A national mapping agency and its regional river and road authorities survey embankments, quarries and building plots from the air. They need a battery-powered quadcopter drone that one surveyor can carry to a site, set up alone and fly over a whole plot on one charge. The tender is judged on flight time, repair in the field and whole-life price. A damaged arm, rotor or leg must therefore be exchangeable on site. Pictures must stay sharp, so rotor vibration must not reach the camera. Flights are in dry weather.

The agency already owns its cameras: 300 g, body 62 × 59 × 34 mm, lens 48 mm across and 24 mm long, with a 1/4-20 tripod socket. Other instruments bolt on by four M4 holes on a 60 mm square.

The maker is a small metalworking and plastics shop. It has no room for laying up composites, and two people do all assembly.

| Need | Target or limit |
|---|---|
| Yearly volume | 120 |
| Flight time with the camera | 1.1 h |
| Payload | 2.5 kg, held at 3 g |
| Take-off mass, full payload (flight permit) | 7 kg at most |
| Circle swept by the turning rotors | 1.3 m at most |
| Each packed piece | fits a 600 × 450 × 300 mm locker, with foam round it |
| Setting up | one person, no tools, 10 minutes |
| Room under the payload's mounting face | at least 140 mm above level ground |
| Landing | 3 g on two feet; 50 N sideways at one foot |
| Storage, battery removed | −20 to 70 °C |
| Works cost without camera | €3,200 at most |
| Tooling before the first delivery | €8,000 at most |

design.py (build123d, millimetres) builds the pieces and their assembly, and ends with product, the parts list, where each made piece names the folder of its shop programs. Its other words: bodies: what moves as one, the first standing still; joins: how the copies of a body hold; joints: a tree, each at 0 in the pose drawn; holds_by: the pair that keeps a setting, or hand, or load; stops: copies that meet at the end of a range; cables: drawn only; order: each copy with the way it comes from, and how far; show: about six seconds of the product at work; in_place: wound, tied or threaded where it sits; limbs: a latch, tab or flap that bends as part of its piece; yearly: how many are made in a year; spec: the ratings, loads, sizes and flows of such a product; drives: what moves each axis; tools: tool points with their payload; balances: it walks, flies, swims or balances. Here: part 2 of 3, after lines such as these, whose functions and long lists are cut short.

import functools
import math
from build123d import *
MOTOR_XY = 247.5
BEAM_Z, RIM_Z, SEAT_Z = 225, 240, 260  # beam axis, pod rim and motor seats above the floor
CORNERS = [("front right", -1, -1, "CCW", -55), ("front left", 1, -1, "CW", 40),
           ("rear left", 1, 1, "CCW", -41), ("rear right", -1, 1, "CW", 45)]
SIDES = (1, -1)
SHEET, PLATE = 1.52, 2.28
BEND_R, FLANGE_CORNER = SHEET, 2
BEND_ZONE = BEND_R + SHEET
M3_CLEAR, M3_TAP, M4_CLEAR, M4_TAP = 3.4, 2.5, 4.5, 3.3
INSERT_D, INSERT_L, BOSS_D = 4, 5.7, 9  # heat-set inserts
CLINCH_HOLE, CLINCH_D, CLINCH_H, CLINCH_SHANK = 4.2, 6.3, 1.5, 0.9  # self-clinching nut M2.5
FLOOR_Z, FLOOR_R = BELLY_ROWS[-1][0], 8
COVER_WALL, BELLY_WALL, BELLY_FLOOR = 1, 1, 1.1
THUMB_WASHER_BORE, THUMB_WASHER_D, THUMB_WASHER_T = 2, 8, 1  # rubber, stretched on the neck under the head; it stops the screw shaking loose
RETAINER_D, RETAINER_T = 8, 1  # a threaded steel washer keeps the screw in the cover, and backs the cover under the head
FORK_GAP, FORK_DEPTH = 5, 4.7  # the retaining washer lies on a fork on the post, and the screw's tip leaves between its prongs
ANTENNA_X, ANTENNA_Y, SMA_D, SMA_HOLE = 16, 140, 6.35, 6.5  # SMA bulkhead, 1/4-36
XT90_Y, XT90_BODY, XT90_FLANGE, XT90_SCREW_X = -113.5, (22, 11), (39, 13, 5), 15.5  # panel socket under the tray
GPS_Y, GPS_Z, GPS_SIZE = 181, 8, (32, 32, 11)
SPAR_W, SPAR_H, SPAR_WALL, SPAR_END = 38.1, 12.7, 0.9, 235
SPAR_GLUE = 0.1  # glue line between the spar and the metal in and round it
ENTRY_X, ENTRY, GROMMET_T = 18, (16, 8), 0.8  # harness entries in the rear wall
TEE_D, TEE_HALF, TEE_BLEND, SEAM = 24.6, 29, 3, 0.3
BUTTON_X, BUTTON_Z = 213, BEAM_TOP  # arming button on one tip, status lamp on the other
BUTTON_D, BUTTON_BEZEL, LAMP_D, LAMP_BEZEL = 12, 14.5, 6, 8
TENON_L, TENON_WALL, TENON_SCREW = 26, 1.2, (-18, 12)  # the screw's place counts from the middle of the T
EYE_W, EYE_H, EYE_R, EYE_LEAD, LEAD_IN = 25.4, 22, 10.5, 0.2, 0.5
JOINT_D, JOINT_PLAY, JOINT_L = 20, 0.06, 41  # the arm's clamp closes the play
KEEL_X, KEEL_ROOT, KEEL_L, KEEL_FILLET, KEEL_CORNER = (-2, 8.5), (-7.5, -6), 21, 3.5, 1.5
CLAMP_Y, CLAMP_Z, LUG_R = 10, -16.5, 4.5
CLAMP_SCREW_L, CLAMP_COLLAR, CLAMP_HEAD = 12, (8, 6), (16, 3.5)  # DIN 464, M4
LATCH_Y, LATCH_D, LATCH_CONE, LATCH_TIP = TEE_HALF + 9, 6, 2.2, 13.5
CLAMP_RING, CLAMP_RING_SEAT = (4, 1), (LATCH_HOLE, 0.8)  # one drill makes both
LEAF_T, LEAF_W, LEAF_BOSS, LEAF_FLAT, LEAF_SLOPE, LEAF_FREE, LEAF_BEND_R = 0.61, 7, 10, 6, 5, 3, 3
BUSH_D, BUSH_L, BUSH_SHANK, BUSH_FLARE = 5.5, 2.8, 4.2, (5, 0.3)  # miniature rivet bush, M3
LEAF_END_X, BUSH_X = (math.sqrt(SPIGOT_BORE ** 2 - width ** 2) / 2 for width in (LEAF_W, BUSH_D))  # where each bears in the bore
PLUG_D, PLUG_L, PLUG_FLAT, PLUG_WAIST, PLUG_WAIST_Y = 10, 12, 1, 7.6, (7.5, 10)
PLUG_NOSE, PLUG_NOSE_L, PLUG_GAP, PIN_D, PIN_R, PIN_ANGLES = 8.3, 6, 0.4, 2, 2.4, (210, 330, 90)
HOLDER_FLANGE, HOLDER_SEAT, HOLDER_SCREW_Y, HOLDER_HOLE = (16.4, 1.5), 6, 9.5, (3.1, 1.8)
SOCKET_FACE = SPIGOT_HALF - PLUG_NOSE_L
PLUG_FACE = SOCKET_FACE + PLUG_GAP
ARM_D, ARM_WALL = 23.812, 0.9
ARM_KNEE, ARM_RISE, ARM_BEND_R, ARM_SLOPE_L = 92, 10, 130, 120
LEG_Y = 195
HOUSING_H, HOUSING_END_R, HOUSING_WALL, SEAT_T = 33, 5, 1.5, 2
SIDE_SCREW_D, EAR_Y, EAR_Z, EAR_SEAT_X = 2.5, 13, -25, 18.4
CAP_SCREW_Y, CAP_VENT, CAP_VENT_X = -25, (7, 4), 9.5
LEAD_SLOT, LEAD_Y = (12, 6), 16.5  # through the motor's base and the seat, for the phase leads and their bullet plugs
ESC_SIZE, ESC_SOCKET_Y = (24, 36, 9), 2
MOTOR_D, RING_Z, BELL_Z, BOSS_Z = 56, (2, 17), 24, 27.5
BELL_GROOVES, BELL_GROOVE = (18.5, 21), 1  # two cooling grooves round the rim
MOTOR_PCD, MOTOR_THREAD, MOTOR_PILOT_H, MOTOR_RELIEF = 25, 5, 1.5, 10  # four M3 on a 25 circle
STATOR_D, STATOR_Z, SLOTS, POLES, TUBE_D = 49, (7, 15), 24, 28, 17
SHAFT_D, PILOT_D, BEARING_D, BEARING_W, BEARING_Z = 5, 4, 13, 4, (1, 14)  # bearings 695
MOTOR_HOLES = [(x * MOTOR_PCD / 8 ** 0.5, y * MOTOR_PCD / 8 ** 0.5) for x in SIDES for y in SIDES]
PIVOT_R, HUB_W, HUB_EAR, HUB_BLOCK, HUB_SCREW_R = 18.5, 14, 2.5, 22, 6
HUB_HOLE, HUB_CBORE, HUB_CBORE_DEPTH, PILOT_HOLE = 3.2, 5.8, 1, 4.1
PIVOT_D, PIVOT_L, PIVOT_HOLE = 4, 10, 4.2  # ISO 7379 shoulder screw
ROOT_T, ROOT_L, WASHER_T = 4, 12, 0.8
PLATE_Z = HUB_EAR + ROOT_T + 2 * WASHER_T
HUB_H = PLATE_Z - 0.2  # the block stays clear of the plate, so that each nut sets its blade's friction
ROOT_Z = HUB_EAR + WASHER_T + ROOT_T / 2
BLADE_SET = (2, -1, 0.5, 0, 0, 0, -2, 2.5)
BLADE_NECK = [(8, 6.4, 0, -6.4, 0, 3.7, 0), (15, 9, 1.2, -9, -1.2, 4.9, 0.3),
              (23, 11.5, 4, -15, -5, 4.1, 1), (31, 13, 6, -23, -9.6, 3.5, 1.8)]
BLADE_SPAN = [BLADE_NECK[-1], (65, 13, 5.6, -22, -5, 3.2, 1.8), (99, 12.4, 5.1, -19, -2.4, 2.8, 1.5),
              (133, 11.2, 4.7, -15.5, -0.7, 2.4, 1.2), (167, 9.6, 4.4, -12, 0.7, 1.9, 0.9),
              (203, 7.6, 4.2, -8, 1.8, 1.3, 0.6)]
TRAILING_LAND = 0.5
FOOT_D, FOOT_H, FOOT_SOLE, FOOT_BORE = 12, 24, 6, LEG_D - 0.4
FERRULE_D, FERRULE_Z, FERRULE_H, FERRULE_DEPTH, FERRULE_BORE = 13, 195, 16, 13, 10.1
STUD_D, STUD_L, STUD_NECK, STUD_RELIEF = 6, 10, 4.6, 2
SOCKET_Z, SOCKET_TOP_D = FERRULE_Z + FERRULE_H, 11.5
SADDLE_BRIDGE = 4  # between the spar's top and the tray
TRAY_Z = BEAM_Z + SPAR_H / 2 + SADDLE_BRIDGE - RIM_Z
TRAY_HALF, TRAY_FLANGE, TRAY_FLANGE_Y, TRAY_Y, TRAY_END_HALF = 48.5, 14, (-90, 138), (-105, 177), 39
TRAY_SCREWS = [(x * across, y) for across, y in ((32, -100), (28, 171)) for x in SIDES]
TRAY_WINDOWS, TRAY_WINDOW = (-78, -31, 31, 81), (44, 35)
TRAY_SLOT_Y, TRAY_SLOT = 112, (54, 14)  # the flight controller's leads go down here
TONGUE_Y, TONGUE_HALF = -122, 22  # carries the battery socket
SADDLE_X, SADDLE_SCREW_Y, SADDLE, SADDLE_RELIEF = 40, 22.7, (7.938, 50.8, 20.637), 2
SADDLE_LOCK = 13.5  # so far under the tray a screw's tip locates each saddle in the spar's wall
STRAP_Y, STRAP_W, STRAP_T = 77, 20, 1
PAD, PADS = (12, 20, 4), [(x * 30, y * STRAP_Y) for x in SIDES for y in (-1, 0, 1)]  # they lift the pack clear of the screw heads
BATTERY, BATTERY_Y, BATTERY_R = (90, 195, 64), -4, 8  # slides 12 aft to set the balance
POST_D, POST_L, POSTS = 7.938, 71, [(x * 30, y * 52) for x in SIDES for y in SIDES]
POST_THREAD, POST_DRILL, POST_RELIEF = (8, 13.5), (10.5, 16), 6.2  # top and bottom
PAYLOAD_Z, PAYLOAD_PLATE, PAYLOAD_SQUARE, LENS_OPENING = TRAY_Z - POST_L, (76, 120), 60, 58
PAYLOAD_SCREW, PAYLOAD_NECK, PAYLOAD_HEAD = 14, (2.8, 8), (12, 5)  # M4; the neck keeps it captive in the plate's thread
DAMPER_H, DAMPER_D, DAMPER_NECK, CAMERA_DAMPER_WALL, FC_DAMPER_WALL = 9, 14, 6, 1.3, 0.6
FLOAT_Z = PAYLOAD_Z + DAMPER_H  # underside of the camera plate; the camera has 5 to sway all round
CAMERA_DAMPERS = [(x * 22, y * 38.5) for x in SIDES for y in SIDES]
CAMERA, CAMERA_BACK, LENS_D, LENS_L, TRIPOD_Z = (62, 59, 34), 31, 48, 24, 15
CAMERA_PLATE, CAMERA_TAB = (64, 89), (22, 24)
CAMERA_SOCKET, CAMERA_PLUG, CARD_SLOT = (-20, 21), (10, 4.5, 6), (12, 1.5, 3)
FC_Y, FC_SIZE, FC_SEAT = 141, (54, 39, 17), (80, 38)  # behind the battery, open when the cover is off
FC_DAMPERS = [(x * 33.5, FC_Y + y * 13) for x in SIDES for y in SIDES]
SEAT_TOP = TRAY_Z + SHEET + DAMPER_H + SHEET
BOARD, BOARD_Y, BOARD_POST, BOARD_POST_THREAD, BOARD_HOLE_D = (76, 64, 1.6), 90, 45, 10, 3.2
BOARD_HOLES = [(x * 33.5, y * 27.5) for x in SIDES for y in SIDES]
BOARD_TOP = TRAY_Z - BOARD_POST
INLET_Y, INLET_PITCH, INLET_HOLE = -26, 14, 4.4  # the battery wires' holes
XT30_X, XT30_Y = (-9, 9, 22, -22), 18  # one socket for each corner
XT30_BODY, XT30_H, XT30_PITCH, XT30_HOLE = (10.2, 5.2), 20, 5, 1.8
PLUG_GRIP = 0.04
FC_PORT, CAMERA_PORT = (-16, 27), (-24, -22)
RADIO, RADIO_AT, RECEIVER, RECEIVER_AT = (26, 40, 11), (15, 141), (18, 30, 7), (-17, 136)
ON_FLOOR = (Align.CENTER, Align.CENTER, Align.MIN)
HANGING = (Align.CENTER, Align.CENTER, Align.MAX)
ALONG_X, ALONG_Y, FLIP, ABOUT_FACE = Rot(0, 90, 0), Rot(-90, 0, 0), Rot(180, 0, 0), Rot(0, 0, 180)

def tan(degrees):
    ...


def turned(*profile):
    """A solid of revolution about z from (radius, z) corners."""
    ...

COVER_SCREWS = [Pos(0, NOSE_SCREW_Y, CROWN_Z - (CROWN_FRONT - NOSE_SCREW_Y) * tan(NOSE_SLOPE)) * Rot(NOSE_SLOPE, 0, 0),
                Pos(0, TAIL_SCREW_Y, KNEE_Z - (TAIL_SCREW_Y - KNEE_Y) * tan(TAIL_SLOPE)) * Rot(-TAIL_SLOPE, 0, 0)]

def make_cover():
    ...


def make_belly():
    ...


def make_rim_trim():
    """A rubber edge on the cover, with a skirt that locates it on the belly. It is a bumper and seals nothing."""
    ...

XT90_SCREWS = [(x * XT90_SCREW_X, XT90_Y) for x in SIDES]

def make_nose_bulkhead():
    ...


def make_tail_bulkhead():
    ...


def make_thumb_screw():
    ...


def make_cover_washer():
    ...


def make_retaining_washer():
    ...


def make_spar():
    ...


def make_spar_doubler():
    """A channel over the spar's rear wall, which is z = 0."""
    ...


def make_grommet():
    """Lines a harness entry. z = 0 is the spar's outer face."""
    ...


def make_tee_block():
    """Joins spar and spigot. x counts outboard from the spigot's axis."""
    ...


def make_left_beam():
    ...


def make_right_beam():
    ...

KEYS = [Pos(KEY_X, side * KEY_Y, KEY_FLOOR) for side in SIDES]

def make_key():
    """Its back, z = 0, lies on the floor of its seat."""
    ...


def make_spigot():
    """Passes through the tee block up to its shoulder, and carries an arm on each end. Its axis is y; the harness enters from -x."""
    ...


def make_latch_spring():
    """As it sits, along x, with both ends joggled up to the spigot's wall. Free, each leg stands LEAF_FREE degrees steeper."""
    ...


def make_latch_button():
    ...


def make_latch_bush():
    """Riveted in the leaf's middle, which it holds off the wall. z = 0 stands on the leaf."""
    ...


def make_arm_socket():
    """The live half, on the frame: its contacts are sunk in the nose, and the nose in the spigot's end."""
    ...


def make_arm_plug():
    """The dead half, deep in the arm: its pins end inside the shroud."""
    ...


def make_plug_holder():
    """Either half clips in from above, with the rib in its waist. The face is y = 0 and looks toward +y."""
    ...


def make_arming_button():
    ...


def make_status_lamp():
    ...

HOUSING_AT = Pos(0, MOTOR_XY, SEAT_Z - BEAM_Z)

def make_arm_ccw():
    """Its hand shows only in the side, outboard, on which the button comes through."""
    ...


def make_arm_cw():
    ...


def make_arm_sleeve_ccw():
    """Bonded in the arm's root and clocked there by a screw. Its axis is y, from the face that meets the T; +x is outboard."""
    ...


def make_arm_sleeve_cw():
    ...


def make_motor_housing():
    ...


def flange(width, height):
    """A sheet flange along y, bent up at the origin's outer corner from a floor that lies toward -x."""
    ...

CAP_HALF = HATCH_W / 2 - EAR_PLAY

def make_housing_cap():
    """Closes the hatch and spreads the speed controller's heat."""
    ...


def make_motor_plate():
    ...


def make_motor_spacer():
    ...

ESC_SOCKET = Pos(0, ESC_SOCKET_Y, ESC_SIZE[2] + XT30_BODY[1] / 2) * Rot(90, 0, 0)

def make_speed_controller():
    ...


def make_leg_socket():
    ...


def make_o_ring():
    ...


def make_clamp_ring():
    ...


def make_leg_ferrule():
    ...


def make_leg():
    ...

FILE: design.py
def make_foot():
    r, bore = FOOT_D / 2, FOOT_BORE / 2
    with BuildPart() as part:
        add(turned((0, 0), (r - 0.2, 0), (r + 0.1, FOOT_H), (bore, FOOT_H), (bore, FOOT_SOLE), (0, FOOT_SOLE)))
        fillet(part.edges().sort_by(Axis.Z)[0], 1.5)
    return part.part


# ================================================================ motor, bought whole
def make_motor_base():
    low, high, seat, tube = BEARING_Z[0] + BEARING_W, BEARING_Z[1], BEARING_D / 2, TUBE_D / 2
    with BuildPart() as part:
        add(turned((seat, -MOTOR_PILOT_H), (tube - LEAD_IN, -MOTOR_PILOT_H), (tube, LEAD_IN - MOTOR_PILOT_H), (tube, 0),
                   (24, 0), (24, 2), (15, 2), (15, MOTOR_THREAD), (tube + 1, MOTOR_THREAD),
                   (tube + 1, STATOR_Z[0]), (tube, STATOR_Z[0]), (tube, high + BEARING_W), (seat, high + BEARING_W), (seat, high),
                   (seat - 0.8, high), (seat - 0.8, low), (seat, low)))
        with Locations(*MOTOR_HOLES):
            Cylinder(1.5, MOTOR_THREAD, align=ON_FLOOR, mode=Mode.SUBTRACT)
        with BuildSketch():
            with PolarLocations(19.5, 8):
                Circle(3)
            with Locations((0, LEAD_Y)):
                SlotOverall(*LEAD_SLOT)
        extrude(amount=MOTOR_THREAD, mode=Mode.SUBTRACT)
    return part.part


def make_motor_stator():
    with BuildPart() as part:
        with BuildSketch(Plane.XY.offset(STATOR_Z[0])):
            Circle(15.5)
            with PolarLocations(19.5, SLOTS):
                Rectangle(9, 1.8)
            with PolarLocations(STATOR_D / 2, SLOTS):
                Rectangle(2, 4.8)
            Circle(STATOR_D / 2, mode=Mode.INTERSECT)
            Circle(TUBE_D / 2, mode=Mode.SUBTRACT)
        extrude(amount=STATOR_Z[1] - STATOR_Z[0])
    return part.part


def make_motor_winding():
    height, middle = STATOR_Z[1] - STATOR_Z[0], sum(STATOR_Z) / 2
    with BuildPart() as part:
        with Locations((0, 0, middle)), PolarLocations(19.7, SLOTS):
            Box(7, 4, height + 4)
            Box(7, 1.8, height, mode=Mode.SUBTRACT)
        add(turned((15.6, STATOR_Z[0] - 2.4), (17, STATOR_Z[0] - 2.4), (17, STATOR_Z[0] - 1), (15.6, STATOR_Z[0] - 1)))
    return part.part


def make_motor_ring():
    with BuildPart() as part:
        add(turned((26.7, RING_Z[0]), (MOTOR_D / 2 - 1, RING_Z[0]), (MOTOR_D / 2, RING_Z[0] + 1), (MOTOR_D / 2, RING_Z[1]), (26.7, RING_Z[1])))
        with Locations((0, 0, sum(STATOR_Z) / 2)), PolarLocations(25.9, POLES):  # magnets
            Box(2, 4.4, 9)
    return part.part


def make_motor_bell():
    r, low, hub = MOTOR_D / 2, RING_Z[1], BEARING_Z[1] + BEARING_W
    with BuildPart() as part:
        add(turned((SHAFT_D / 2, hub), (3.6, hub), (3.6, hub + 1), (9.5, hub + 1), (9.5, BELL_Z - 1.5), (r - 2.5, BELL_Z - 1.5), (r - 2.5, low),
                   (r, low), (r, BELL_Z - 1), (r - 1, BELL_Z), (11, BELL_Z), (10, BOSS_Z), (SHAFT_D / 2, BOSS_Z)))
        with Locations(*[(0, 0, z) for z in BELL_GROOVES]):
            add(ring(MOTOR_D - 2 * BELL_GROOVE, MOTOR_D, BELL_GROOVE), mode=Mode.SUBTRACT)
        with Locations((HUB_SCREW_R, 0, BOSS_Z), (-HUB_SCREW_R, 0, BOSS_Z)):
            Cylinder(1.5, 7, align=HANGING, mode=Mode.SUBTRACT)
    return part.part


def make_motor_shaft():
    r, clip = SHAFT_D / 2, BEARING_Z[0]
    return turned((0, -1), (r, -1), (r, clip - 0.7), (2, clip - 0.7), (2, clip), (r, clip), (r, BOSS_Z), (PILOT_D / 2, BOSS_Z),
                  (PILOT_D / 2, BOSS_Z + 2.6), (PILOT_D / 2 - 0.4, BOSS_Z + 3), (0, BOSS_Z + 3))


def ring(bore, outside, height):
    return turned((bore / 2, 0), (outside / 2, 0), (outside / 2, height), (bore / 2, height))


def make_motor_clip():
    return ring(4, 7.4, 0.7)


def make_bearing_inner():
    return ring(SHAFT_D, 7.6, BEARING_W)


def make_bearing_outer():
    return ring(7.8, BEARING_D, BEARING_W)


# ================================================================ propeller
def hub_outline():
    with BuildSketch() as plan:
        SlotCenterToCenter(2 * PIVOT_R, HUB_W)
        with GridLocations(2 * PIVOT_R, 1, 2, 1):
            Circle(PIVOT_D / 2, mode=Mode.SUBTRACT)
    return plan.sketch


def make_hub():
    with BuildPart() as part:
        extrude(hub_outline(), HUB_EAR)
        Box(HUB_BLOCK, HUB_W, HUB_H, align=ON_FLOOR)
        Cylinder(PILOT_HOLE / 2, HUB_H, align=ON_FLOOR, mode=Mode.SUBTRACT)
        with Locations((HUB_SCREW_R, 0, HUB_H), (-HUB_SCREW_R, 0, HUB_H)):
            CounterBoreHole(HUB_HOLE / 2, HUB_CBORE / 2, HUB_CBORE_DEPTH)
    return part.part


def hub_plate_outline():
    with BuildSketch() as plan:
        add(hub_outline())
        with GridLocations(2 * HUB_SCREW_R, 1, 2, 1):
            Circle(HUB_CBORE / 2, mode=Mode.SUBTRACT)
    return plan.sketch


def make_hub_plate():
    with BuildPart() as part:
        extrude(hub_plate_outline(), PLATE)
    return part.part


def camber_point(station, share, lift=0):
    """A point of a blade section, at a share of the chord behind the leading edge."""
    x, lead_y, lead_z, trail_y, trail_z, _, camber = station
    return (x, lead_y + share * (trail_y - lead_y), lead_z + share * (trail_z - lead_z) + 4 * camber * share * (1 - share) + lift)


def aerofoil(station):
    steps = (-1, -0.8, -0.6, -0.4, -0.2, 0, 0.2, 0.4, 0.6, 0.8, 1)
    points = [camber_point(station, u * u, 1.3 * station[5] * u * (1 - u * u) + TRAILING_LAND / 2 * u ** 3) for u in steps]
    return Face(Wire([Edge.make_spline([Vector(p) for p in points], parameters=list(range(len(steps)))), Edge.make_line(points[-1], points[0])]))


@functools.cache
def make_blade_ccw():
    """Carbon composite, bought in balanced pairs. The span runs along x from the pivot."""
    with BuildPart() as part:
        loft([aerofoil(station) for station in BLADE_NECK])
        loft([aerofoil(station) for station in BLADE_SPAN])
        with BuildSketch():
            Circle(HUB_W / 2)
            Rectangle(ROOT_L, HUB_W, align=(Align.MIN, Align.CENTER))
            Circle(PIVOT_HOLE / 2, mode=Mode.SUBTRACT)
        extrude(amount=ROOT_T / 2, both=True)
    return part.part


def make_blade_cw():
    with BuildPart() as part:
        add(mirror(make_blade_ccw(), Plane.XZ, mode=Mode.PRIVATE))
    return part.part


# ================================================================ inside the pod, all
SADDLE_SCREWS = [(x * SADDLE_X, y * SADDLE_SCREW_Y) for x in SIDES for y in SIDES]
SADDLE_LOCKS = [(x * SADDLE_X, -SADDLE[1] / 2) for x in SIDES]
BOARD_SCREWS = [(x, BOARD_Y + y) for x, y in BOARD_HOLES]
TRAY_FLANGE_L, TRAY_MIDDLE = TRAY_FLANGE_Y[1] - TRAY_FLANGE_Y[0], sum(TRAY_FLANGE_Y) / 2
TRAY_FLANGES = [Pos(TRAY_HALF, TRAY_MIDDLE), Pos(-TRAY_HALF, TRAY_MIDDLE) * Rot(0, 0, 180)]


def tray_floor():
    with BuildSketch() as floor:
        with Locations((0, sum(TRAY_Y) / 2)):
            RectangleRounded(2 * TRAY_END_HALF, TRAY_Y[1] - TRAY_Y[0], 6)
        with Locations((0, TRAY_MIDDLE)):
            Rectangle(2 * (TRAY_HALF - BEND_ZONE), TRAY_FLANGE_L)
        with Locations(*[(0, y) for y in TRAY_WINDOWS]):
            RectangleRounded(*TRAY_WINDOW, 6, mode=Mode.SUBTRACT)
        with Locations((0, TRAY_SLOT_Y)):
            SlotOverall(*TRAY_SLOT, mode=Mode.SUBTRACT)
        with Locations((0, GPS_Y)):
            RectangleRounded(GPS_SIZE[0] + 3, GPS_SIZE[1] + 3, 5, mode=Mode.SUBTRACT)
        with Locations((0, TONGUE_Y)):
            RectangleRounded(2 * TONGUE_HALF, 24, 4, align=(Align.CENTER, Align.MIN))
        with Locations((0, XT90_Y)):
            RectangleRounded(XT90_BODY[0] + 0.8, XT90_BODY[1] + 0.8, 0.5, mode=Mode.SUBTRACT)
        with Locations(*TRAY_SCREWS, *SADDLE_SCREWS, *BOARD_SCREWS, *XT90_SCREWS):
            Circle(M3_CLEAR / 2, mode=Mode.SUBTRACT)
        with Locations(*POSTS):
            Circle(M4_CLEAR / 2, mode=Mode.SUBTRACT)
        with Locations(*FC_DAMPERS):
            Circle(DAMPER_NECK / 2, mode=Mode.SUBTRACT)
    return floor.sketch


def make_battery_tray():
    with BuildPart() as part:
        extrude(tray_floor(), SHEET)
        with Locations(*TRAY_FLANGES):
            add(flange(TRAY_FLANGE_L, TRAY_FLANGE))
    return part.part


SADDLE_THREAD, SADDLE_DRILL = 8, 10.5
SADDLE_EYE, SADDLE_EYE_Z = (SPAR_W + 2 * SPAR_GLUE, SPAR_H + 2 * SPAR_GLUE), -SADDLE_BRIDGE - SPAR_H / 2


def make_saddle():
    """A closed eye, slid along the spar and bonded; the tray is screwed down on both. Its top is z = 0."""
    with BuildPart() as part:
        Box(*SADDLE, align=HANGING)
        with BuildSketch(Plane.YZ):
            with Locations((0, SADDLE_EYE_Z)):
                Rectangle(*SADDLE_EYE)
                with GridLocations(*SADDLE_EYE, 2, 2):  # clear the spar's sharp corners
                    Circle(SADDLE_RELIEF / 2)
        extrude(amount=SADDLE[0], both=True, mode=Mode.SUBTRACT)
        with Locations((0, SADDLE_SCREW_Y), (0, -SADDLE_SCREW_Y)):
            Cylinder(1.5, SADDLE_THREAD, align=HANGING, mode=Mode.SUBTRACT)
            Cylinder(M3_TAP / 2, SADDLE_DRILL, align=HANGING, mode=Mode.SUBTRACT)
        with Locations(Pos(0, 0, -SADDLE_LOCK) * ALONG_Y):
            Cylinder(1.5, SADDLE[1], align=HANGING, mode=Mode.SUBTRACT)
    return part.part


def pad_outline():
    with BuildSketch() as pad:
        RectangleRounded(*PAD[:2], 3)
    return pad.sketch


def make_grip_pad():
    with BuildPart() as part:
        extrude(pad_outline(), PAD[2])
    return part.part


def rounded_box(size, radius):
    with BuildPart() as part:
        Box(*size, align=ON_FLOOR)
        fillet(part.edges().filter_by(Axis.Z), radius)
    return part.part


def make_battery():
    with BuildPart() as part:
        Box(*BATTERY, align=ON_FLOOR)
        fillet(part.edges(), BATTERY_R)
    return part.part


def make_strap():
    """Wraps tray and battery. z = 0 is the tray's underside."""
    top = SHEET + PAD[2] + BATTERY[2]
    with BuildPart() as part:
        with BuildSketch(Plane.XZ):
            with BuildSketch(mode=Mode.PRIVATE) as bundle:
                side = [(TRAY_HALF, 0), (TRAY_HALF, TRAY_FLANGE), (BATTERY[0] / 2, top - BATTERY_R - 1), (BATTERY[0] / 2, top)]
                Polygon(*side, *[(-x, z) for x, z in reversed(side)], align=None)
                fillet(bundle.vertices().group_by(Axis.Y)[-1], BATTERY_R)
                fillet(bundle.vertices().group_by(Axis.Y)[0], BEND_ZONE)
            offset(bundle.sketch, STRAP_T)
            add(bundle.sketch, mode=Mode.SUBTRACT)
            with Locations((0, top + STRAP_T)):  # the hooked end lies doubled
                Rectangle(60, 2, align=(Align.CENTER, Align.MIN))
        extrude(amount=STRAP_W / 2, both=True)
    return part.part


def make_payload_post():
    """z = 0 is its foot, where a relief lets the hand screw's thread run free."""
    r, core, relief = POST_D / 2, M4_TAP / 2, M4_CLEAR / 2
    (top, foot), (top_drill, foot_drill) = POST_THREAD, POST_DRILL
    return turned((relief, 0), (r - 0.3, 0), (r, 0.3), (r, POST_L - 0.3), (r - 0.3, POST_L), (2, POST_L), (2, POST_L - top), (core, POST_L - top),
                  (core, POST_L - top_drill), (0, POST_L - top_drill - 1), (0, foot_drill + 1), (core, foot_drill), (core, foot), (2, foot),
                  (2, POST_RELIEF), (relief, POST_RELIEF))


def payload_outline():
    with BuildSketch() as plate:
        RectangleRounded(*PAYLOAD_PLATE, 8)
        Circle(LENS_OPENING / 2, mode=Mode.SUBTRACT)
        with GridLocations(PAYLOAD_SQUARE, PAYLOAD_SQUARE, 2, 2):  # M4 bolts for a gimbal or a larger camera
            Circle(M4_CLEAR / 2, mode=Mode.SUBTRACT)
        with Locations(*CAMERA_DAMPERS):
            Circle(DAMPER_NECK / 2, mode=Mode.SUBTRACT)
    return plate.sketch


def make_payload_plate():
    with BuildPart() as part:
        extrude(payload_outline(), PLATE)
        with Locations(*POSTS):
            Hole(2)
    return part.part


def seat_outline():
    with BuildSketch() as seat:
        RectangleRounded(*FC_SEAT, 6)
        SlotOverall(36, 14, mode=Mode.SUBTRACT)
        with Locations(*[(x, y - FC_Y) for x, y in FC_DAMPERS]):
            Circle(DAMPER_NECK / 2, mode=Mode.SUBTRACT)
    return seat.sketch


def make_controller_seat():
    with BuildPart() as part:
        extrude(seat_outline(), SHEET)
    return part.part


TRIPOD_D, TRIPOD_HOLE = 6.35, 6.6  # the camera's 1/4-20 socket
CAMERA_TAB_AT = Pos(0, CAMERA_BACK + SHEET) * Rot(0, 0, 90)
CAMERA_PLUG_AT = Pos(CAMERA_SOCKET[0], CAMERA_BACK, CAMERA_SOCKET[1]) * ALONG_Y


def camera_floor():
    with BuildSketch() as floor:
        RectangleRounded(*CAMERA_PLATE, 10)
        Circle(LENS_D / 2 + 1, mode=Mode.SUBTRACT)
        with Locations((0, CAMERA_BACK - BEND_R), (0, -CAMERA_BACK - CAMERA_TAB[1])):  # room for the tab's bend, and its like in front
            Rectangle(CAMERA_TAB[0] + 4, CAMERA_TAB[1], align=(Align.CENTER, Align.MIN), mode=Mode.SUBTRACT)
        with Locations(*CAMERA_DAMPERS):
            Circle(DAMPER_NECK / 2, mode=Mode.SUBTRACT)
    return floor.sketch


def make_camera_plate():
    with BuildPart() as part:
        extrude(camera_floor(), SHEET)
        with Locations(CAMERA_TAB_AT):
            add(flange(*CAMERA_TAB))
        with Locations(Pos(0, CAMERA_BACK, SHEET + TRIPOD_Z) * Rot(90, 0, 0)):
            Cylinder(TRIPOD_HOLE / 2, 8, mode=Mode.SUBTRACT)
    return part.part


def make_camera():
    with BuildPart() as part:
        with Locations((0, CAMERA_BACK - CAMERA[1] / 2)):
            Box(*CAMERA, align=ON_FLOOR)
        fillet(part.edges(), 3)
        r = LENS_D / 2
        add(turned((0, 0), (r, 0), (r, 6 - LENS_L), (r - 3, -LENS_L), (r - 7, -LENS_L), (r - 12, 3 - LENS_L), (0, 2 - LENS_L)))
        with Locations(Pos(0, CAMERA_BACK, TRIPOD_Z) * Rot(90, 0, 0)):
            Cylinder(TRIPOD_D / 2, 14, mode=Mode.SUBTRACT)
        with Locations(CAMERA_PLUG_AT):
            Box(CAMERA_PLUG[0] - 1, CAMERA_PLUG[1] - 1, 4, align=HANGING, mode=Mode.SUBTRACT)
        with Locations(Pos(-CAMERA_SOCKET[0], CAMERA_BACK, CAMERA_SOCKET[1]) * ALONG_Y):
            Box(*CARD_SLOT, align=HANGING, mode=Mode.SUBTRACT)
    return part.part


def make_camera_plug():
    with BuildPart() as part:
        Box(*CAMERA_PLUG, align=ON_FLOOR)
        Box(CAMERA_PLUG[0] - 1 + PLUG_GRIP, CAMERA_PLUG[1] - 1 + PLUG_GRIP, 4, align=HANGING)
    return part.part


def ball_damper(wall, floor):
    """A hollow silicone ball with a neck and a lip at each end. z = 0 is the top of the sheet that it stands on, floor thick."""
    neck, middle, high = DAMPER_NECK / 2, DAMPER_H / 2, DAMPER_H + SHEET
    seat, bore, lip = neck + 1.2, neck - 0.9, neck + 0.8
    radius = ((DAMPER_D / 2 - seat) ** 2 + middle ** 2) / (DAMPER_D - 2 * seat)
    inside = DAMPER_D / 2 - radius + math.sqrt((radius - wall) ** 2 - (middle - wall) ** 2)
    with BuildPart() as part:
        with BuildSketch(Plane.XZ):
            with BuildLine():
                Polyline((inside, wall), (bore, wall), (bore, -floor - 1.6), (neck - 0.4, -floor - 1.6), (lip, -floor), (neck, -floor), (neck, 0), (seat, 0))
                ThreePointArc((seat, 0), (DAMPER_D / 2, middle), (seat, DAMPER_H))
                Polyline((seat, DAMPER_H), (neck, DAMPER_H), (neck, high), (lip, high), (neck - 0.4, high + 1.6), (bore, high + 1.6),
                         (bore, DAMPER_H - wall), (inside, DAMPER_H - wall))
                ThreePointArc((inside, DAMPER_H - wall), (DAMPER_D / 2 - wall, middle), (inside, wall))
            make_face()
        revolve(axis=Axis.Z)
    return part.part


def make_damper():
    return ball_damper(CAMERA_DAMPER_WALL, PLATE)


def make_controller_damper():
    return ball_damper(FC_DAMPER_WALL, SHEET)


def make_flight_controller():
    with BuildPart() as part:
        add(rounded_box(FC_SIZE, 4))
        chamfer(part.faces().sort_by(Axis.Z)[-1].edges(), 1.5)
    return part.part


def make_distribution_board():
    with BuildPart() as part:
        with BuildSketch():
            Rectangle(*BOARD[:2])
            with Locations(*BOARD_HOLES):
                Circle(BOARD_HOLE_D / 2, mode=Mode.SUBTRACT)
            with Locations((0, INLET_Y)), GridLocations(INLET_PITCH, 1, 2, 1):
                Circle(INLET_HOLE / 2, mode=Mode.SUBTRACT)
            with Locations(*[(x, XT30_Y) for x in XT30_X]), GridLocations(XT30_PITCH, 1, 2, 1):
                Circle(XT30_HOLE / 2, mode=Mode.SUBTRACT)
        extrude(amount=BOARD[2])
    return part.part


def make_motor_socket():
    with BuildPart() as part:
        add(rounded_box((*XT30_BODY, XT30_H / 2), 1))
        with Locations((0, 0, XT30_H / 2)):
            Box(8.6, 3.8, 6, align=HANGING, mode=Mode.SUBTRACT)
    return part.part


def make_motor_plug():
    with BuildPart() as part:
        add(rounded_box((*XT30_BODY, XT30_H / 2), 1))
        Box(8.6 + PLUG_GRIP, 3.8 + PLUG_GRIP, 6, align=HANGING)
    return part.part


XT90_MOUTH, XT90_DEPTH, XT90_PLUG_H = 2.5, 12, 13


def make_battery_socket():
    """Its flange lies under the tray, at z = 0."""
    with BuildPart() as part:
        with BuildSketch():
            RectangleRounded(*XT90_FLANGE[:2], 3)
            with GridLocations(2 * XT90_SCREW_X, 1, 2, 1):
                Circle(1.5, mode=Mode.SUBTRACT)
        extrude(amount=-XT90_FLANGE[2])
        with Locations((0, 0, XT90_MOUTH)):
            Box(*XT90_BODY, XT90_MOUTH + XT90_DEPTH, align=HANGING)
            Box(XT90_BODY[0] - 3, XT90_BODY[1] - 3, 10, align=HANGING, mode=Mode.SUBTRACT)
    return part.part


def make_battery_plug():
    with BuildPart() as part:
        add(rounded_box((*XT90_BODY, XT90_PLUG_H), 2))
        Box(XT90_BODY[0] - 3 + PLUG_GRIP, XT90_BODY[1] - 3 + PLUG_GRIP, 10, align=HANGING)
    return part.part


def make_satellite_receiver():
    with BuildPart() as part:
        add(rounded_box((*GPS_SIZE[:2], GPS_SIZE[2] - 4), 4))
        add(rounded_box((25, 25, GPS_SIZE[2]), 2))
    return part.part


def make_data_radio():
    return rounded_box(RADIO, 3)


def make_control_receiver():
    return rounded_box(RECEIVER, 2)


def hexagon(across, height, bore):
    with BuildPart() as part:
        with BuildSketch():
            RegularPolygon(across / 2, 6, major_radius=False)
            Circle(bore / 2, mode=Mode.SUBTRACT)
        extrude(amount=height)
    return part.part


SMA_L, SMA_NUT, SMA_BODY = 9, 2, 8


def make_antenna_socket():
    return turned((0, -SMA_L), (SMA_D / 2, -SMA_L), (SMA_D / 2, 0), (4.6, 0), (4.6, 2), (2, 2), (2, SMA_BODY), (0, SMA_BODY))


def make_antenna_nut():
    return hexagon(8, SMA_NUT, SMA_D)


def make_antenna():
    return turned((SMA_D / 2, 0), (4.5, 0), (4.5, -12), (3.5, -15), (2.8, -62), (1.8, -64), (0, -64), (0, -6), (SMA_D / 2, -6))


# ================================================================ standard parts
def screw(d, length, head, key, key_depth):
    """A socket screw; head lists the (radius, z) corners of its head."""
    with BuildPart() as part:
        add(turned((0, -length), (0.38 * d, -length), (d / 2, 0.12 * d - length), (d / 2, 0), *head, (0, head[-1][1])))
        with BuildSketch(Plane.XY.offset(head[-1][1])):
            RegularPolygon(key / 2, 6, major_radius=False)
        extrude(amount=-key_depth, mode=Mode.SUBTRACT)
    return part.part


def button_screw(d, length, key):
    r, h = 0.95 * d, 0.55 * d
    return screw(d, length, [(r, 0), (r, 0.15 * h), (0.9 * r, 0.42 * h), (0.7 * r, 0.78 * h), (0.45 * r, h)], key, 0.6 * h)


def cap_screw(length):
    return screw(3, length, [(2.75, 0), (2.75, 2.7), (2.5, 3)], 2.5, 1.6)


def make_deck_screw():
    return button_screw(3, 6, 2)


def make_saddle_screw():
    return button_screw(3, 8, 2)


def make_frame_screw():
    return button_screw(3, 8, 2)


def make_sleeve_screw():
    return button_screw(3, 6, 2)


def make_post_screw():
    return button_screw(4, 8, 2.5)


def make_holder_screw():
    with BuildPart() as part:
        add(turned((0, -4), (1.15, -4), (1.5, -3.64), (1.5, 0), (0, 0)))
        with BuildSketch():
            RegularPolygon(0.75, 6, major_radius=False)
        extrude(amount=-1.2, mode=Mode.SUBTRACT)
    return part.part


def make_clamp_screw():
    (collar, low), (head, high) = CLAMP_COLLAR, CLAMP_HEAD
    r, top = head / 2, low + high
    return turned((0, -CLAMP_SCREW_L), (1.6, -CLAMP_SCREW_L), (2, 0.4 - CLAMP_SCREW_L), (2, 0),
                  (collar / 2, 0), (collar / 2, low), (r - 0.4, low), (r, low + 0.4), (r, top - 0.4), (r - 0.4, top), (0, top))

def make_payload_screw():
    (neck, free), (head, high) = PAYLOAD_NECK, PAYLOAD_HEAD
    return turned((0, -PAYLOAD_SCREW), (1.6, -PAYLOAD_SCREW), (2, 0.4 - PAYLOAD_SCREW), (2, -free), (neck / 2, -free), (neck / 2, 0),
                  (head / 2, 0), (head / 2, high - 0.5), (head / 2 - 0.5, high), (0, high))


def make_side_screw():
    return button_screw(SIDE_SCREW_D, 6, 1.5)


def make_tripod_screw():
    return button_screw(TRIPOD_D, 6.35, 4)


def make_motor_screw():
    return cap_screw(8)


def make_hub_screw():
    return cap_screw(12)


def make_cap_screw():
    return turned((0, -6.5), (0.2, -6.5), (1.1, -4.7), (1.1, 0), (2.1, 0), (2.1, 1), (1.4, 1.8), (0, 1.8))


def make_pivot_screw():
    with BuildPart() as part:
        add(turned((0, -PIVOT_L - 6), (1.2, -PIVOT_L - 6), (1.5, -PIVOT_L - 5.7), (1.5, -PIVOT_L), (PIVOT_D / 2 - 0.015, -PIVOT_L),
                   (PIVOT_D / 2 - 0.015, 0), (3.5, 0), (3.5, 3), (0, 3)))
        with BuildSketch(Plane.XY.offset(3)):
            RegularPolygon(1, 6, major_radius=False)
        extrude(amount=-1.6, mode=Mode.SUBTRACT)
    return part.part


def make_locknut():
    with BuildPart() as part:
        add(hexagon(5.5, 2.4, 3))
        add(turned((1.5, 2.4), (2.6, 2.4), (2.2, 4), (1.5, 4)))
    return part.part


def make_blade_washer():
    return ring(4.3, 9, WASHER_T)


def make_nut_washer():
    return ring(3.2, 9, 0.8)


def make_insert():
    return turned((1.5, 0), (1.5, -INSERT_L), (INSERT_D / 2, -INSERT_L), (INSERT_D / 2, 0))


def make_clinch_nut():
    bore, shank, body = SIDE_SCREW_D / 2, CLINCH_HOLE / 2, CLINCH_D / 2
    return turned((bore, -CLINCH_SHANK), (shank, -CLINCH_SHANK), (shank, 0), (body, 0), (body, CLINCH_H), (bore, CLINCH_H))


def make_board_post():
    with BuildPart() as part:
        add(hexagon(5.5, BOARD_POST, 3))
        with Locations((0, 0, BOARD_POST / 2)):
            Cylinder(1.5, BOARD_POST - 2 * BOARD_POST_THREAD)
    return part.part


# ================================================================ places
POD = Pos(0, 0, RIM_Z)
TRAY, TRAY_TOP, PAYLOAD = POD * Pos(0, 0, TRAY_Z), POD * Pos(0, 0, TRAY_Z + SHEET), POD * Pos(0, 0, PAYLOAD_Z)
CAMERA_AT, SPAR_BACK = POD * Pos(0, 0, FLOAT_Z + SHEET), Pos(0, SPAR_W / 2, BEAM_Z) * ALONG_Y
TEES = [Pos(x * MOTOR_XY, 0, BEAM_Z) * Rot(0, 0, 90 - 90 * x) for x in SIDES]
PCB = POD * Pos(0, BOARD_Y, BOARD_TOP)
ARMS = [Pos(x * MOTOR_XY, 0, BEAM_Z) * Rot(0, 0, 90 - 90 * y) for _, x, y, _, _ in CORNERS]
SOCKETS, PLUGS = [arm * Pos(0, SOCKET_FACE) for arm in ARMS], [arm * Pos(0, PLUG_FACE) * ABOUT_FACE for arm in ARMS]
HANDED = {hand: [arm for arm, corner in zip(ARMS, CORNERS) if corner[3] == hand] for hand in ("CCW", "CW")}
LEAVES = [tee * Pos(BUSH_X - BUSH_L - LEAF_T, 0, 0) * Plane.YZ.location for tee in TEES]
LATCHES = [Pos(x * (MOTOR_XY + LEAF_END_X), y * LATCH_Y, BEAM_Z) * Rot(0, 90 * x, 0) for _, x, y, _, _ in CORNERS]
CLAMPS = [Pos(x * (MOTOR_XY + KEEL_X[1]), y * (TEE_HALF + CLAMP_Y), BEAM_Z + CLAMP_Z) * Rot(0, 90 * x, 0) for _, x, y, _, _ in CORNERS]
SEATS = [arm * HOUSING_AT for arm in ARMS]
CAP_TOPS = [seat * Pos(0, 0, SHEET - HOUSING_H) for seat in SEATS]
CHEEKS = [seat * Pos(0, EAR_Y, EAR_Z) * Rot(0, x * 90, 0) for seat in SEATS for x in SIDES]
LEGS = [arm * Pos(0, LEG_Y, -BEAM_Z) for arm in ARMS]
ROTORS = [Pos(x * MOTOR_XY, y * MOTOR_XY, SEAT_Z) * Rot(0, 0, angle) for _, x, y, _, angle in CORNERS]
HUBS = [rotor * Pos(0, 0, BOSS_Z) for rotor in ROTORS]
PIVOTS = [hub * Rot(0, 0, turn) * Pos(PIVOT_R, 0, 0) for hub in HUBS for turn in (0, 180)]
BLADES = {hand: [p * Pos(0, 0, ROOT_Z) * Rot(0, 0, BLADE_SET[k]) for k, p in enumerate(PIVOTS) if CORNERS[k // 2][3] == hand]
          for hand in ("CCW", "CW")}
OUTLETS = [PCB * Pos(x, XT30_Y) for x in XT30_X]
ANTENNAS = [POD * Pos(x * ANTENNA_X, ANTENNA_Y, FLOOR_Z) for x in SIDES]


def copies(piece, places):
    return [place * piece for place in places]


def spots(place, points, z=0, turn=Location()):
    return [place * Pos(x, y, z) * turn for x, y in points]


def each(places, *shifts):
    return [place * shift for place in places for shift in shifts]


if __name__ == "__main__":
    assembly = Compound(children=[
        POD * make_belly(),  # Belly-1
        POD * make_cover(),  # Cover-1
        POD * make_rim_trim(),  # Rim trim-1
        POD * make_nose_bulkhead(),  # Nose bulkhead-1
        POD * make_tail_bulkhead(),  # Tail bulkhead-1
        *copies(make_thumb_screw(), [POD * s * Pos(0, 0, THUMB_WASHER_T) for s in COVER_SCREWS]),  # Thumb screw
        *copies(make_cover_washer(), each([POD], *COVER_SCREWS)),  # Cover washer
        *copies(make_retaining_washer(), [POD * s * Pos(0, 0, -COVER_WALL - RETAINER_T) for s in COVER_SCREWS]),  # Retaining washer
        *copies(make_insert(), [POD * s * Pos(0, 0, -COVER_WALL - FORK_DEPTH) for s in COVER_SCREWS] + spots(TRAY, TRAY_SCREWS)),  # Insert
        Pos(0, 0, BEAM_Z) * make_spar(),  # Spar-1
        SPAR_BACK * make_spar_doubler(),  # Spar doubler-1
        *copies(make_grommet(), spots(SPAR_BACK, [(x * ENTRY_X, 0) for x in SIDES])),  # Grommet
        *copies(make_tee_block(), TEES),  # Tee block
        Pos(0, 0, BEAM_Z) * make_left_beam(),  # Left beam-1
        Pos(0, 0, BEAM_Z) * make_right_beam(),  # Right beam-1
        Pos(BUTTON_X, 0, BEAM_Z + BUTTON_Z) * make_arming_button(),  # Arming button-1
        Pos(-BUTTON_X, 0, BEAM_Z + BUTTON_Z) * make_status_lamp(),  # Status lamp-1
        *copies(make_spigot(), TEES),  # Spigot
        *copies(make_frame_screw(), each(TEES, Pos(*TENON_SCREW, -SPAR_H / 2) * FLIP, Pos(EYE_H / 2, 0, 0) * ALONG_X)),  # Frame screw
        *copies(make_key(), each(TEES, *KEYS)),  # Key
        *copies(make_latch_spring(), LEAVES),  # Latch spring
        *copies(make_latch_bush(), each(LEAVES, Pos(0, 0, LEAF_T))),  # Latch bush
        *copies(make_latch_button(), LATCHES),  # Latch button
        *copies(make_plug_holder(), SOCKETS + PLUGS),  # Plug holder
        *copies(make_arm_socket(), SOCKETS),  # Arm socket
        *copies(make_arm_plug(), PLUGS),  # Arm plug
        *copies(make_holder_screw(), each(SOCKETS, Pos(0, -HOLDER_SCREW_Y, 0.2 - JOINT_D / 2) * FLIP)),  # Holder screw
        *copies(make_sleeve_screw(), each(PLUGS, Pos(0, -HOLDER_SCREW_Y, -ARM_D / 2) * FLIP)),  # Sleeve screw
        *copies(make_arm_sleeve_ccw(), each(HANDED["CCW"], Pos(0, TEE_HALF))),  # Arm sleeve CCW
        *copies(make_arm_sleeve_cw(), each(HANDED["CW"], Pos(0, TEE_HALF))),  # Arm sleeve CW
        *copies(make_clamp_screw(), CLAMPS),  # Clamp screw
        *copies(make_clamp_ring(), each(CLAMPS, Pos(0, 0, -CLAMP_RING_SEAT[1] / 2))),  # Clamp ring
        *copies(make_arm_ccw(), HANDED["CCW"]),  # Arm CCW
        *copies(make_arm_cw(), HANDED["CW"]),  # Arm CW
        *copies(make_motor_housing(), SEATS),  # Motor housing
        *copies(make_motor_plate(), each(SEATS, Pos(0, 0, -SEAT_T - SHEET))),  # Motor plate
        *copies(make_motor_spacer(), each(SEATS, *spots(Pos(), MOTOR_HOLES, -SEAT_T))),  # Motor spacer
        *copies(make_housing_cap(), each(SEATS, Pos(0, 0, -HOUSING_H))),  # Housing cap
        *copies(make_clinch_nut(), each(CHEEKS, Pos(0, 0, CAP_HALF - SHEET) * FLIP)),  # Clinch nut
        *copies(make_speed_controller(), CAP_TOPS),  # Speed controller
        *copies(make_side_screw(), each(CHEEKS, Pos(0, 0, EAR_SEAT_X))),  # Side screw
        *copies(make_cap_screw(), each(SEATS, Pos(0, CAP_SCREW_Y, -HOUSING_H) * FLIP)),  # Cap screw
        *copies(make_motor_screw(), each(SEATS, *spots(Pos(), MOTOR_HOLES, -SEAT_T - SHEET, FLIP))),  # Motor screw
        *copies(make_motor_base(), SEATS),  # Motor base
        *copies(make_motor_stator(), SEATS),  # Motor stator
        *copies(make_motor_winding(), SEATS),  # Motor winding
        *copies(make_bearing_outer(), each(SEATS, *[Pos(0, 0, z) for z in BEARING_Z])),  # Bearing outer
        *copies(make_bearing_inner(), each(ROTORS, *[Pos(0, 0, z) for z in BEARING_Z])),  # Bearing inner
        *copies(make_motor_shaft(), ROTORS),  # Motor shaft
        *copies(make_motor_clip(), each(ROTORS, Pos(0, 0, BEARING_Z[0] - 0.7))),  # Motor clip
        *copies(make_motor_ring(), ROTORS),  # Motor ring
        *copies(make_motor_bell(), ROTORS),  # Motor bell
        *copies(make_hub(), HUBS),  # Hub
        *copies(make_hub_plate(), each(HUBS, Pos(0, 0, PLATE_Z))),  # Hub plate
        *copies(make_hub_screw(), each(HUBS, *[Pos(x * HUB_SCREW_R, 0, HUB_H - HUB_CBORE_DEPTH) for x in SIDES])),  # Hub screw
        *copies(make_pivot_screw(), each(PIVOTS, FLIP)),  # Pivot screw
        *copies(make_blade_washer(), each(PIVOTS, Pos(0, 0, HUB_EAR), Pos(0, 0, PLATE_Z - WASHER_T))),  # Blade washer
        *copies(make_nut_washer(), each(PIVOTS, Pos(0, 0, PLATE_Z + PLATE))),  # Nut washer
        *copies(make_locknut(), each(PIVOTS, Pos(0, 0, PLATE_Z + PLATE + 0.8))),  # Locknut
        *copies(make_blade_ccw(), BLADES["CCW"]),  # Blade CCW
        *copies(make_blade_cw(), BLADES["CW"]),  # Blade CW
        *copies(make_leg_socket(), each(LEGS, Pos(0, 0, SOCKET_Z))),  # Leg socket
        *copies(make_leg_ferrule(), each(LEGS, Pos(0, 0, FERRULE_Z))),  # Leg ferrule
        *copies(make_o_ring(), each(LEGS, Pos(0, 0, SOCKET_Z + STUD_RELIEF / 2))),  # O-ring
        *copies(make_leg(), each(LEGS, Pos(0, 0, FOOT_SOLE))),  # Leg
        *copies(make_foot(), LEGS),  # Foot
        TRAY * make_battery_tray(),  # Battery tray-1
        *copies(make_saddle(), spots(TRAY, [(x * SADDLE_X, 0) for x in SIDES])),  # Saddle
        *copies(make_saddle_screw(), spots(TRAY_TOP, SADDLE_SCREWS) + spots(TRAY, SADDLE_LOCKS, -SADDLE_LOCK, ALONG_Y * FLIP)),  # Saddle screw
        *copies(make_deck_screw(), spots(TRAY_TOP, TRAY_SCREWS + BOARD_SCREWS) + spots(PCB, BOARD_HOLES, -BOARD[2], FLIP) + spots(TRAY_TOP, XT90_SCREWS)),  # Deck screw
        *copies(make_grip_pad(), spots(TRAY_TOP, PADS)),  # Grip pad
        TRAY_TOP * Pos(0, BATTERY_Y, PAD[2]) * make_battery(),  # Battery-1
        *copies(make_strap(), spots(TRAY, [(0, y * STRAP_Y) for y in SIDES])),  # Strap
        TRAY * Pos(0, XT90_Y) * make_battery_socket(),  # Battery socket-1
        TRAY * Pos(0, XT90_Y, XT90_MOUTH) * make_battery_plug(),  # Battery plug-1
        *copies(make_payload_post(), spots(PAYLOAD, POSTS)),  # Payload post
        *copies(make_post_screw(), spots(TRAY_TOP, POSTS)),  # Post screw
        PAYLOAD * Pos(0, 0, -PLATE) * make_payload_plate(),  # Payload plate-1
        *copies(make_payload_screw(), spots(PAYLOAD, POSTS, -PLATE, FLIP)),  # Payload screw
        *copies(make_damper(), spots(PAYLOAD, CAMERA_DAMPERS)),  # Damper
        POD * Pos(0, 0, FLOAT_Z) * make_camera_plate(),  # Camera plate-1
        CAMERA_AT * make_camera(),  # Camera-1
        CAMERA_AT * CAMERA_PLUG_AT * make_camera_plug(),  # Camera plug-1
        CAMERA_AT * Pos(0, CAMERA_BACK + SHEET, TRIPOD_Z) * ALONG_Y * make_tripod_screw(),  # Tripod screw-1
        *copies(make_controller_damper(), spots(TRAY_TOP, FC_DAMPERS)),  # Controller damper
        POD * Pos(0, FC_Y, SEAT_TOP - SHEET) * make_controller_seat(),  # Controller seat-1
        POD * Pos(0, FC_Y, SEAT_TOP) * make_flight_controller(),  # Flight controller-1
        *copies(make_board_post(), spots(PCB, BOARD_HOLES)),  # Board post
        PCB * Pos(0, 0, -BOARD[2]) * make_distribution_board(),  # Distribution board-1
        *copies(make_motor_socket(), OUTLETS),  # Motor socket
        *copies(make_motor_plug(), each(OUTLETS + each(CAP_TOPS, ESC_SOCKET), Pos(0, 0, XT30_H / 2))),  # Motor plug
        POD * Pos(0, GPS_Y, GPS_Z) * make_satellite_receiver(),  # Satellite receiver-1
        TRAY * Pos(*RADIO_AT) * FLIP * make_data_radio(),  # Data radio-1
        TRAY * Pos(*RECEIVER_AT) * FLIP * make_control_receiver(),  # Control receiver-1
        *copies(make_antenna_socket(), each(ANTENNAS, Pos(0, 0, BELLY_FLOOR))),  # Antenna socket
        *copies(make_antenna_nut(), each(ANTENNAS, FLIP)),  # Antenna nut
        *copies(make_antenna(), each(ANTENNAS, Pos(0, 0, -SMA_NUT))),  # Antenna
    ])

# ================================================================ harness
def runs(d, points):
    """Places and headings along straight runs between points, with each corner bent round."""
    radius, points = 3.05 * d, [Vector(p) for p in points]
    ways = [(b - a).normalized() for a, b in zip(points, points[1:])]
    stops = [(points[0], ways[0])]
    for corner, before, after in zip(points[1:], ways, ways[1:]):
        reach = radius * tan(before.get_angle(after) / 2)
        stops += [(corner - before * reach, before), (corner + after * reach, after)]
    return [*stops, (points[-1], ways[-1])]


def cable(d, colour, stops):
    return {"d": d, "finish": f"{colour} rubber",
            "through": [["frame", [round(v, 2) for v in at], [round(v, 3) for v in way]] for at, way in stops]}


def lead(d, colour, *points, place=Location()):
    return cable(d, colour, runs(d, [(place * Pos(*p)).position for p in points]))


POWER_D, SIGNAL_D, BATTERY_D, COAX_D = 3, 1.4, 5, 1.2  # 16 AWG, twisted pair, 10 AWG, RF 1.13
SPAR_Z, FC_TOP, PLUG_TOP = BEAM_Z - RIM_Z, SEAT_TOP + FC_SIZE[2], BOARD_TOP + XT30_H
ESC_TOP = SHEET + ESC_SIZE[2] - HOUSING_H
BUNDLE_R, PAST_STEM = 1.85, 6  # the three wires of a corner lie in a triangle, and part round the leg's stem
PAST_LATCH = 1.6  # they keep so far inboard, clear of a pressed button
UNDER_TRAY, GATHER_Y, OVER_SPAR, PAST_SADDLE = TRAY_Z - 4.3, 58, TRAY_Z - SADDLE_BRIDGE / 2, (50, 32)
# The battery pair runs twisted down one side of the payload bay and is sleeved to both ends, so that it encloses no loop near the compass.
PAIR_X, PAIR_Y, PAIR_R, PAIR_TURNS, PAIR_END_Y = 46, (-62, 20), 2.9, 1.5, 41
# The pack's own leads leave one corner and arch over to its plug, with slack for the trim travel. An arch is: exit and crest above the plug.
PACK_LEAD_X, PACK_ARCHES = 38, ((0, 19), (10, 26))


def from_controller(x, y=TRAY_SLOT_Y):
    """Out of the flight controller's front face, in a loose bow above the tray's slot."""
    z = SEAT_TOP + FC_SIZE[2] / 2
    return [(x, FC_Y - FC_SIZE[1] / 2, z), (x, y, z)]


def into_spar(x, z):
    """A signal wire's way from the flight controller to the spar's entry."""
    return [*from_controller(x), (x, TRAY_SLOT_Y, UNDER_TRAY), (x, GATHER_Y - 10, UNDER_TRAY), (x, SPAR_W / 2 + 8, SPAR_Z + z)]


def polar(radius, angle):
    return radius * math.cos(math.radians(angle)), radius * math.sin(math.radians(angle))


def motor_leads(k):
    """Supply and signal of one corner: through the spar to the arm's socket, from its plug to the speed controller, then the three phases."""
    _, sx, sy, _, _ = CORNERS[k]
    twist = 90 * sx * sy  # the signal wire lies on the inside of the bend in the T, and on top at the socket
    wires, plug = [], (HOUSING_AT * Pos(0, 0, SHEET - HOUSING_H) * ESC_SOCKET * Pos(0, 0, XT30_H)).position
    for d, colour, angle, side in zip((POWER_D, POWER_D, SIGNAL_D), ("red", "black", "white"), PIN_ANGLES, (-1, 1, 1)):
        (across, layer), (pin_x, pin_z) = polar(BUNDLE_R, angle + twist), polar(PIN_R, angle)
        lane = 2.5 - sx * sy * across
        entry, z = sx * (ENTRY_X + sy * lane), SPAR_Z + layer
        if d == POWER_D:
            x, y = XT30_X[k] - side * XT30_PITCH / 2, BOARD_Y + XT30_Y
            start = [(x, y, PLUG_TOP), (x, y, z), (entry, GATHER_Y, z)]
            end = [(side * XT30_PITCH / 2, plug.Y + y, plug.Z) for y in (-6, 0)]
        else:
            start = into_spar(entry, layer)
            end = [(side * 8, plug.Y + 6, plug.Z + 8), (side * 8, plug.Y + 6, SEAT_Z - BEAM_Z + ESC_TOP)]
        back, (half_x, half_z) = SOCKET_FACE - PLUG_L, polar(PIN_R, angle + twist / 2)
        aside = -sx * sy * PAST_LATCH
        spigot = [(across, lane, layer), (across, back - 36, layer), (half_x + aside, back - 24, half_z), (pin_x + aside, back - 12, pin_z),
                  (pin_x, back - 3, pin_z), (pin_x, back, pin_z)]
        wires.append(lead(d, colour, *start, (entry, sy * lane, z), *[(POD.inverse() * ARMS[k] * Pos(*p)).position for p in spigot], place=POD))
        slope = [(x, y, pin_z + (y - ARM_KNEE) * tan(ARM_RISE))
                 for x, y in ((pin_x, ARM_KNEE), (side * PAST_STEM, LEG_Y - 25), (side * PAST_STEM, LEG_Y + 12))]
        wires.append(lead(d, colour, (pin_x, PLUG_FACE + PLUG_L, pin_z), *slope, *end, place=ARMS[k]))
    for x in (-1, 0, 1):
        low, high = 5 * x, (POWER_D + 0.2) * x
        wires.append(lead(POWER_D, "black", (low, LEAD_Y - 1, ESC_TOP), (low, LEAD_Y - 1, -17), (high, LEAD_Y, -7),
                          (high, LEAD_Y, STATOR_Z[0] - 2.4), place=SEATS[k]))
    return wires


def battery_lead(side, colour):
    """One wire of the pair from the socket in the nose to the board. Plus starts on top, and ends below."""
    pole, inlet, steps = side * INLET_PITCH / 2, BOARD_Y + INLET_Y, round(4 * PAIR_TURNS)
    (start, end), mouth, board = PAIR_Y, RIM_Z + TRAY_Z - XT90_DEPTH, RIM_Z + BOARD_TOP
    first, last = mouth - 18, board + 18  # the pair's axis rises a little
    twist = []
    for k in range(steps + 1):
        up, out = polar(side * PAIR_R, 90 * k)
        rate = 2 * math.pi * PAIR_TURNS / (end - start) * (0 < k < steps)
        twist.append((Vector(PAIR_X + out, start + (end - start) * k / steps, first + (last - first) * k / steps + up),
                      Vector(rate * up, 1, -rate * out).normalized()))
    fore, aft = twist[0][0], twist[-1][0]
    nose = runs(BATTERY_D, [(pole, XT90_Y, mouth), (pole, XT90_Y, fore.Z), (PAIR_X - 18, start - 28, fore.Z), (PAIR_X, start - 10, fore.Z), fore])
    tail = runs(BATTERY_D, [aft, (PAIR_X, PAIR_END_Y, aft.Z), (20, PAIR_END_Y, aft.Z), (pole, inlet, aft.Z), (pole, inlet, board)])
    return cable(BATTERY_D, colour, [*nose, *twist[1:-1], *tail])


def pod_leads():
    front, plug_top, wires = BATTERY_Y - BATTERY[1] / 2, TRAY_Z + XT90_MOUTH + XT90_PLUG_H, []
    for x, colour, (start, crest) in zip(SIDES, ("red", "black"), PACK_ARCHES):
        pole = x * INLET_PITCH / 2
        wires.append(lead(BATTERY_D, colour, (PACK_LEAD_X, front, plug_top + start), (PACK_LEAD_X, XT90_Y, plug_top + crest),
                          (pole, XT90_Y, plug_top + crest), (pole, XT90_Y, plug_top), place=POD))
        wires.append(battery_lead(x, colour))
    port, y = (FC_PORT[0], BOARD_Y + FC_PORT[1]), TRAY_SLOT_Y + 1.5
    wires.append(lead(2.4, "red", *from_controller(-5, y), (-5, y, -15), (*port, -32), (*port, BOARD_TOP), place=POD))
    port, (x, y, z) = (CAMERA_PORT[0], BOARD_Y + CAMERA_PORT[1]), (Pos(0, 0, FLOAT_Z + SHEET) * CAMERA_PLUG_AT * Pos(0, 0, CAMERA_PLUG[2])).position
    wires.append(lead(2, "red", (*port, BOARD_TOP), (*port, z + 3), (x - 2, y + 8, z), (x - 2, y, z), place=POD))
    wires.append(lead(SIGNAL_D, "yellow", *from_controller(0), (0, TRAY_SLOT_Y, UNDER_TRAY), (0, GATHER_Y + 12, UNDER_TRAY),
                      (x + 12, y + 9, UNDER_TRAY), (x + 12, y + 9, z), (x + 2, y + 9, z), (x + 2, y, z), place=POD))
    for side, d in zip(SIDES, (BUTTON_D, LAMP_D)):  # round the saddle, and along the spar's top inside the fairing
        x, (out, y) = side * ENTRY_X, PAST_SADDLE
        wires.append(lead(SIGNAL_D, "grey", *from_controller(x), (x, TRAY_SLOT_Y, UNDER_TRAY), (x, GATHER_Y - 10, UNDER_TRAY), (x, y, OVER_SPAR),
                          (side * out, y, OVER_SPAR), (side * out, 0, OVER_SPAR), (side * (BUTTON_X - d / 2), 0, OVER_SPAR), place=POD))
    for (x, y), size, side in ((RADIO_AT, RADIO, 1), (RECEIVER_AT, RECEIVER, -1)):
        near, drop, z = side * 10.5, TRAY_SLOT_Y + 3, TRAY_Z - 5
        wires.append(lead(1.8, "black", *from_controller(near, drop), (near, drop, z), (near, y - size[1] / 2, z), place=POD))
        wires.append(lead(COAX_D, "grey", (x, y, TRAY_Z - size[2]), (x, y, -25), (x, ANTENNA_Y + 15, -40), (side * ANTENNA_X, ANTENNA_Y, -55),
                          (side * ANTENNA_X, ANTENNA_Y, FLOOR_Z + BELLY_FLOOR + SMA_BODY), place=POD))
    x, y, z = GPS_SIZE[0] / 2, GPS_Y - 10, GPS_Z + 3.5
    wires.append(lead(2.2, "black", (x, y, z), (x + 7, y, z), (x + 7, y, FC_TOP + 7), (x, FC_Y + 10, FC_TOP + 7), (x, FC_Y + 10, FC_TOP), place=POD))
    return wires


# ================================================================ product
def n(name, *numbers):
    """Names of copies."""
    return [f"{name}-{i}" for i in numbers]


def nth(name, k, count=1):
    """The copies that belong to the k-th set, where each set has count of them."""
    return n(name, *range(k * count + 1, (k + 1) * count + 1))


def blade(k):
    hand = CORNERS[k // 2][3]
    return f"Blade {hand}-{sum(CORNERS[j // 2][3] == hand for j in range(k + 1))}"


def handed(name, k):
    return f"{name} {CORNERS[k][3]}-{k // 2 + 1}"


def tee_of(k):
    return 1 if CORNERS[k][1] > 0 else 2


def put(copies, way, travel, **more):
    return {"put": copies, "from": list(way), "travel": travel, **more}


def made(material, finish, **more):
    return {"material": material, "finish": finish, **more}


def bought(name, material, finish, grams, **more):
    return {"bought": name, "material": material, "finish": finish, "grams": grams, **more}


def thread(male, d, pitch, start, end):
    return {"male": male, "d": d, "pitch": pitch, "from": list(start), "to": list(end)}


def ladder(male, d, pitch, low, high, at=(0, 0)):
    return thread(male, d, pitch, (*at, low), (*at, high))


UP, DOWN = (0, 0, 1), (0, 0, -1)
WHITE, BRIGHT, BLACK = "#f0f1f3 paint", "aluminium", "black anodised"
AL, AL_STRONG, AL_SHEET = "aluminium 6061-T6", "aluminium 7075-T6", "aluminium 5052-H32"
MOTOR = "outrunner motor 5008, 300 rpm/V, 24 slots 28 poles, 6S, 16 A continuous, 30 A peak"
MOTOR_PIECES = {"Motor base": 1, "Motor stator": 1, "Motor winding": 1, "Bearing outer": 2, "Bearing inner": 2,
                "Motor shaft": 1, "Motor clip": 1, "Motor ring": 1, "Motor bell": 1}
ROTOR_PIECES = {"Bearing inner": 2, "Motor shaft": 1, "Motor clip": 1, "Motor ring": 1, "Motor bell": 1, "Hub": 1, "Hub plate": 1,
                "Hub screw": 2, "Pivot screw": 2, "Blade washer": 4, "Nut washer": 2, "Locknut": 2}
SMA_PITCH = 0.706
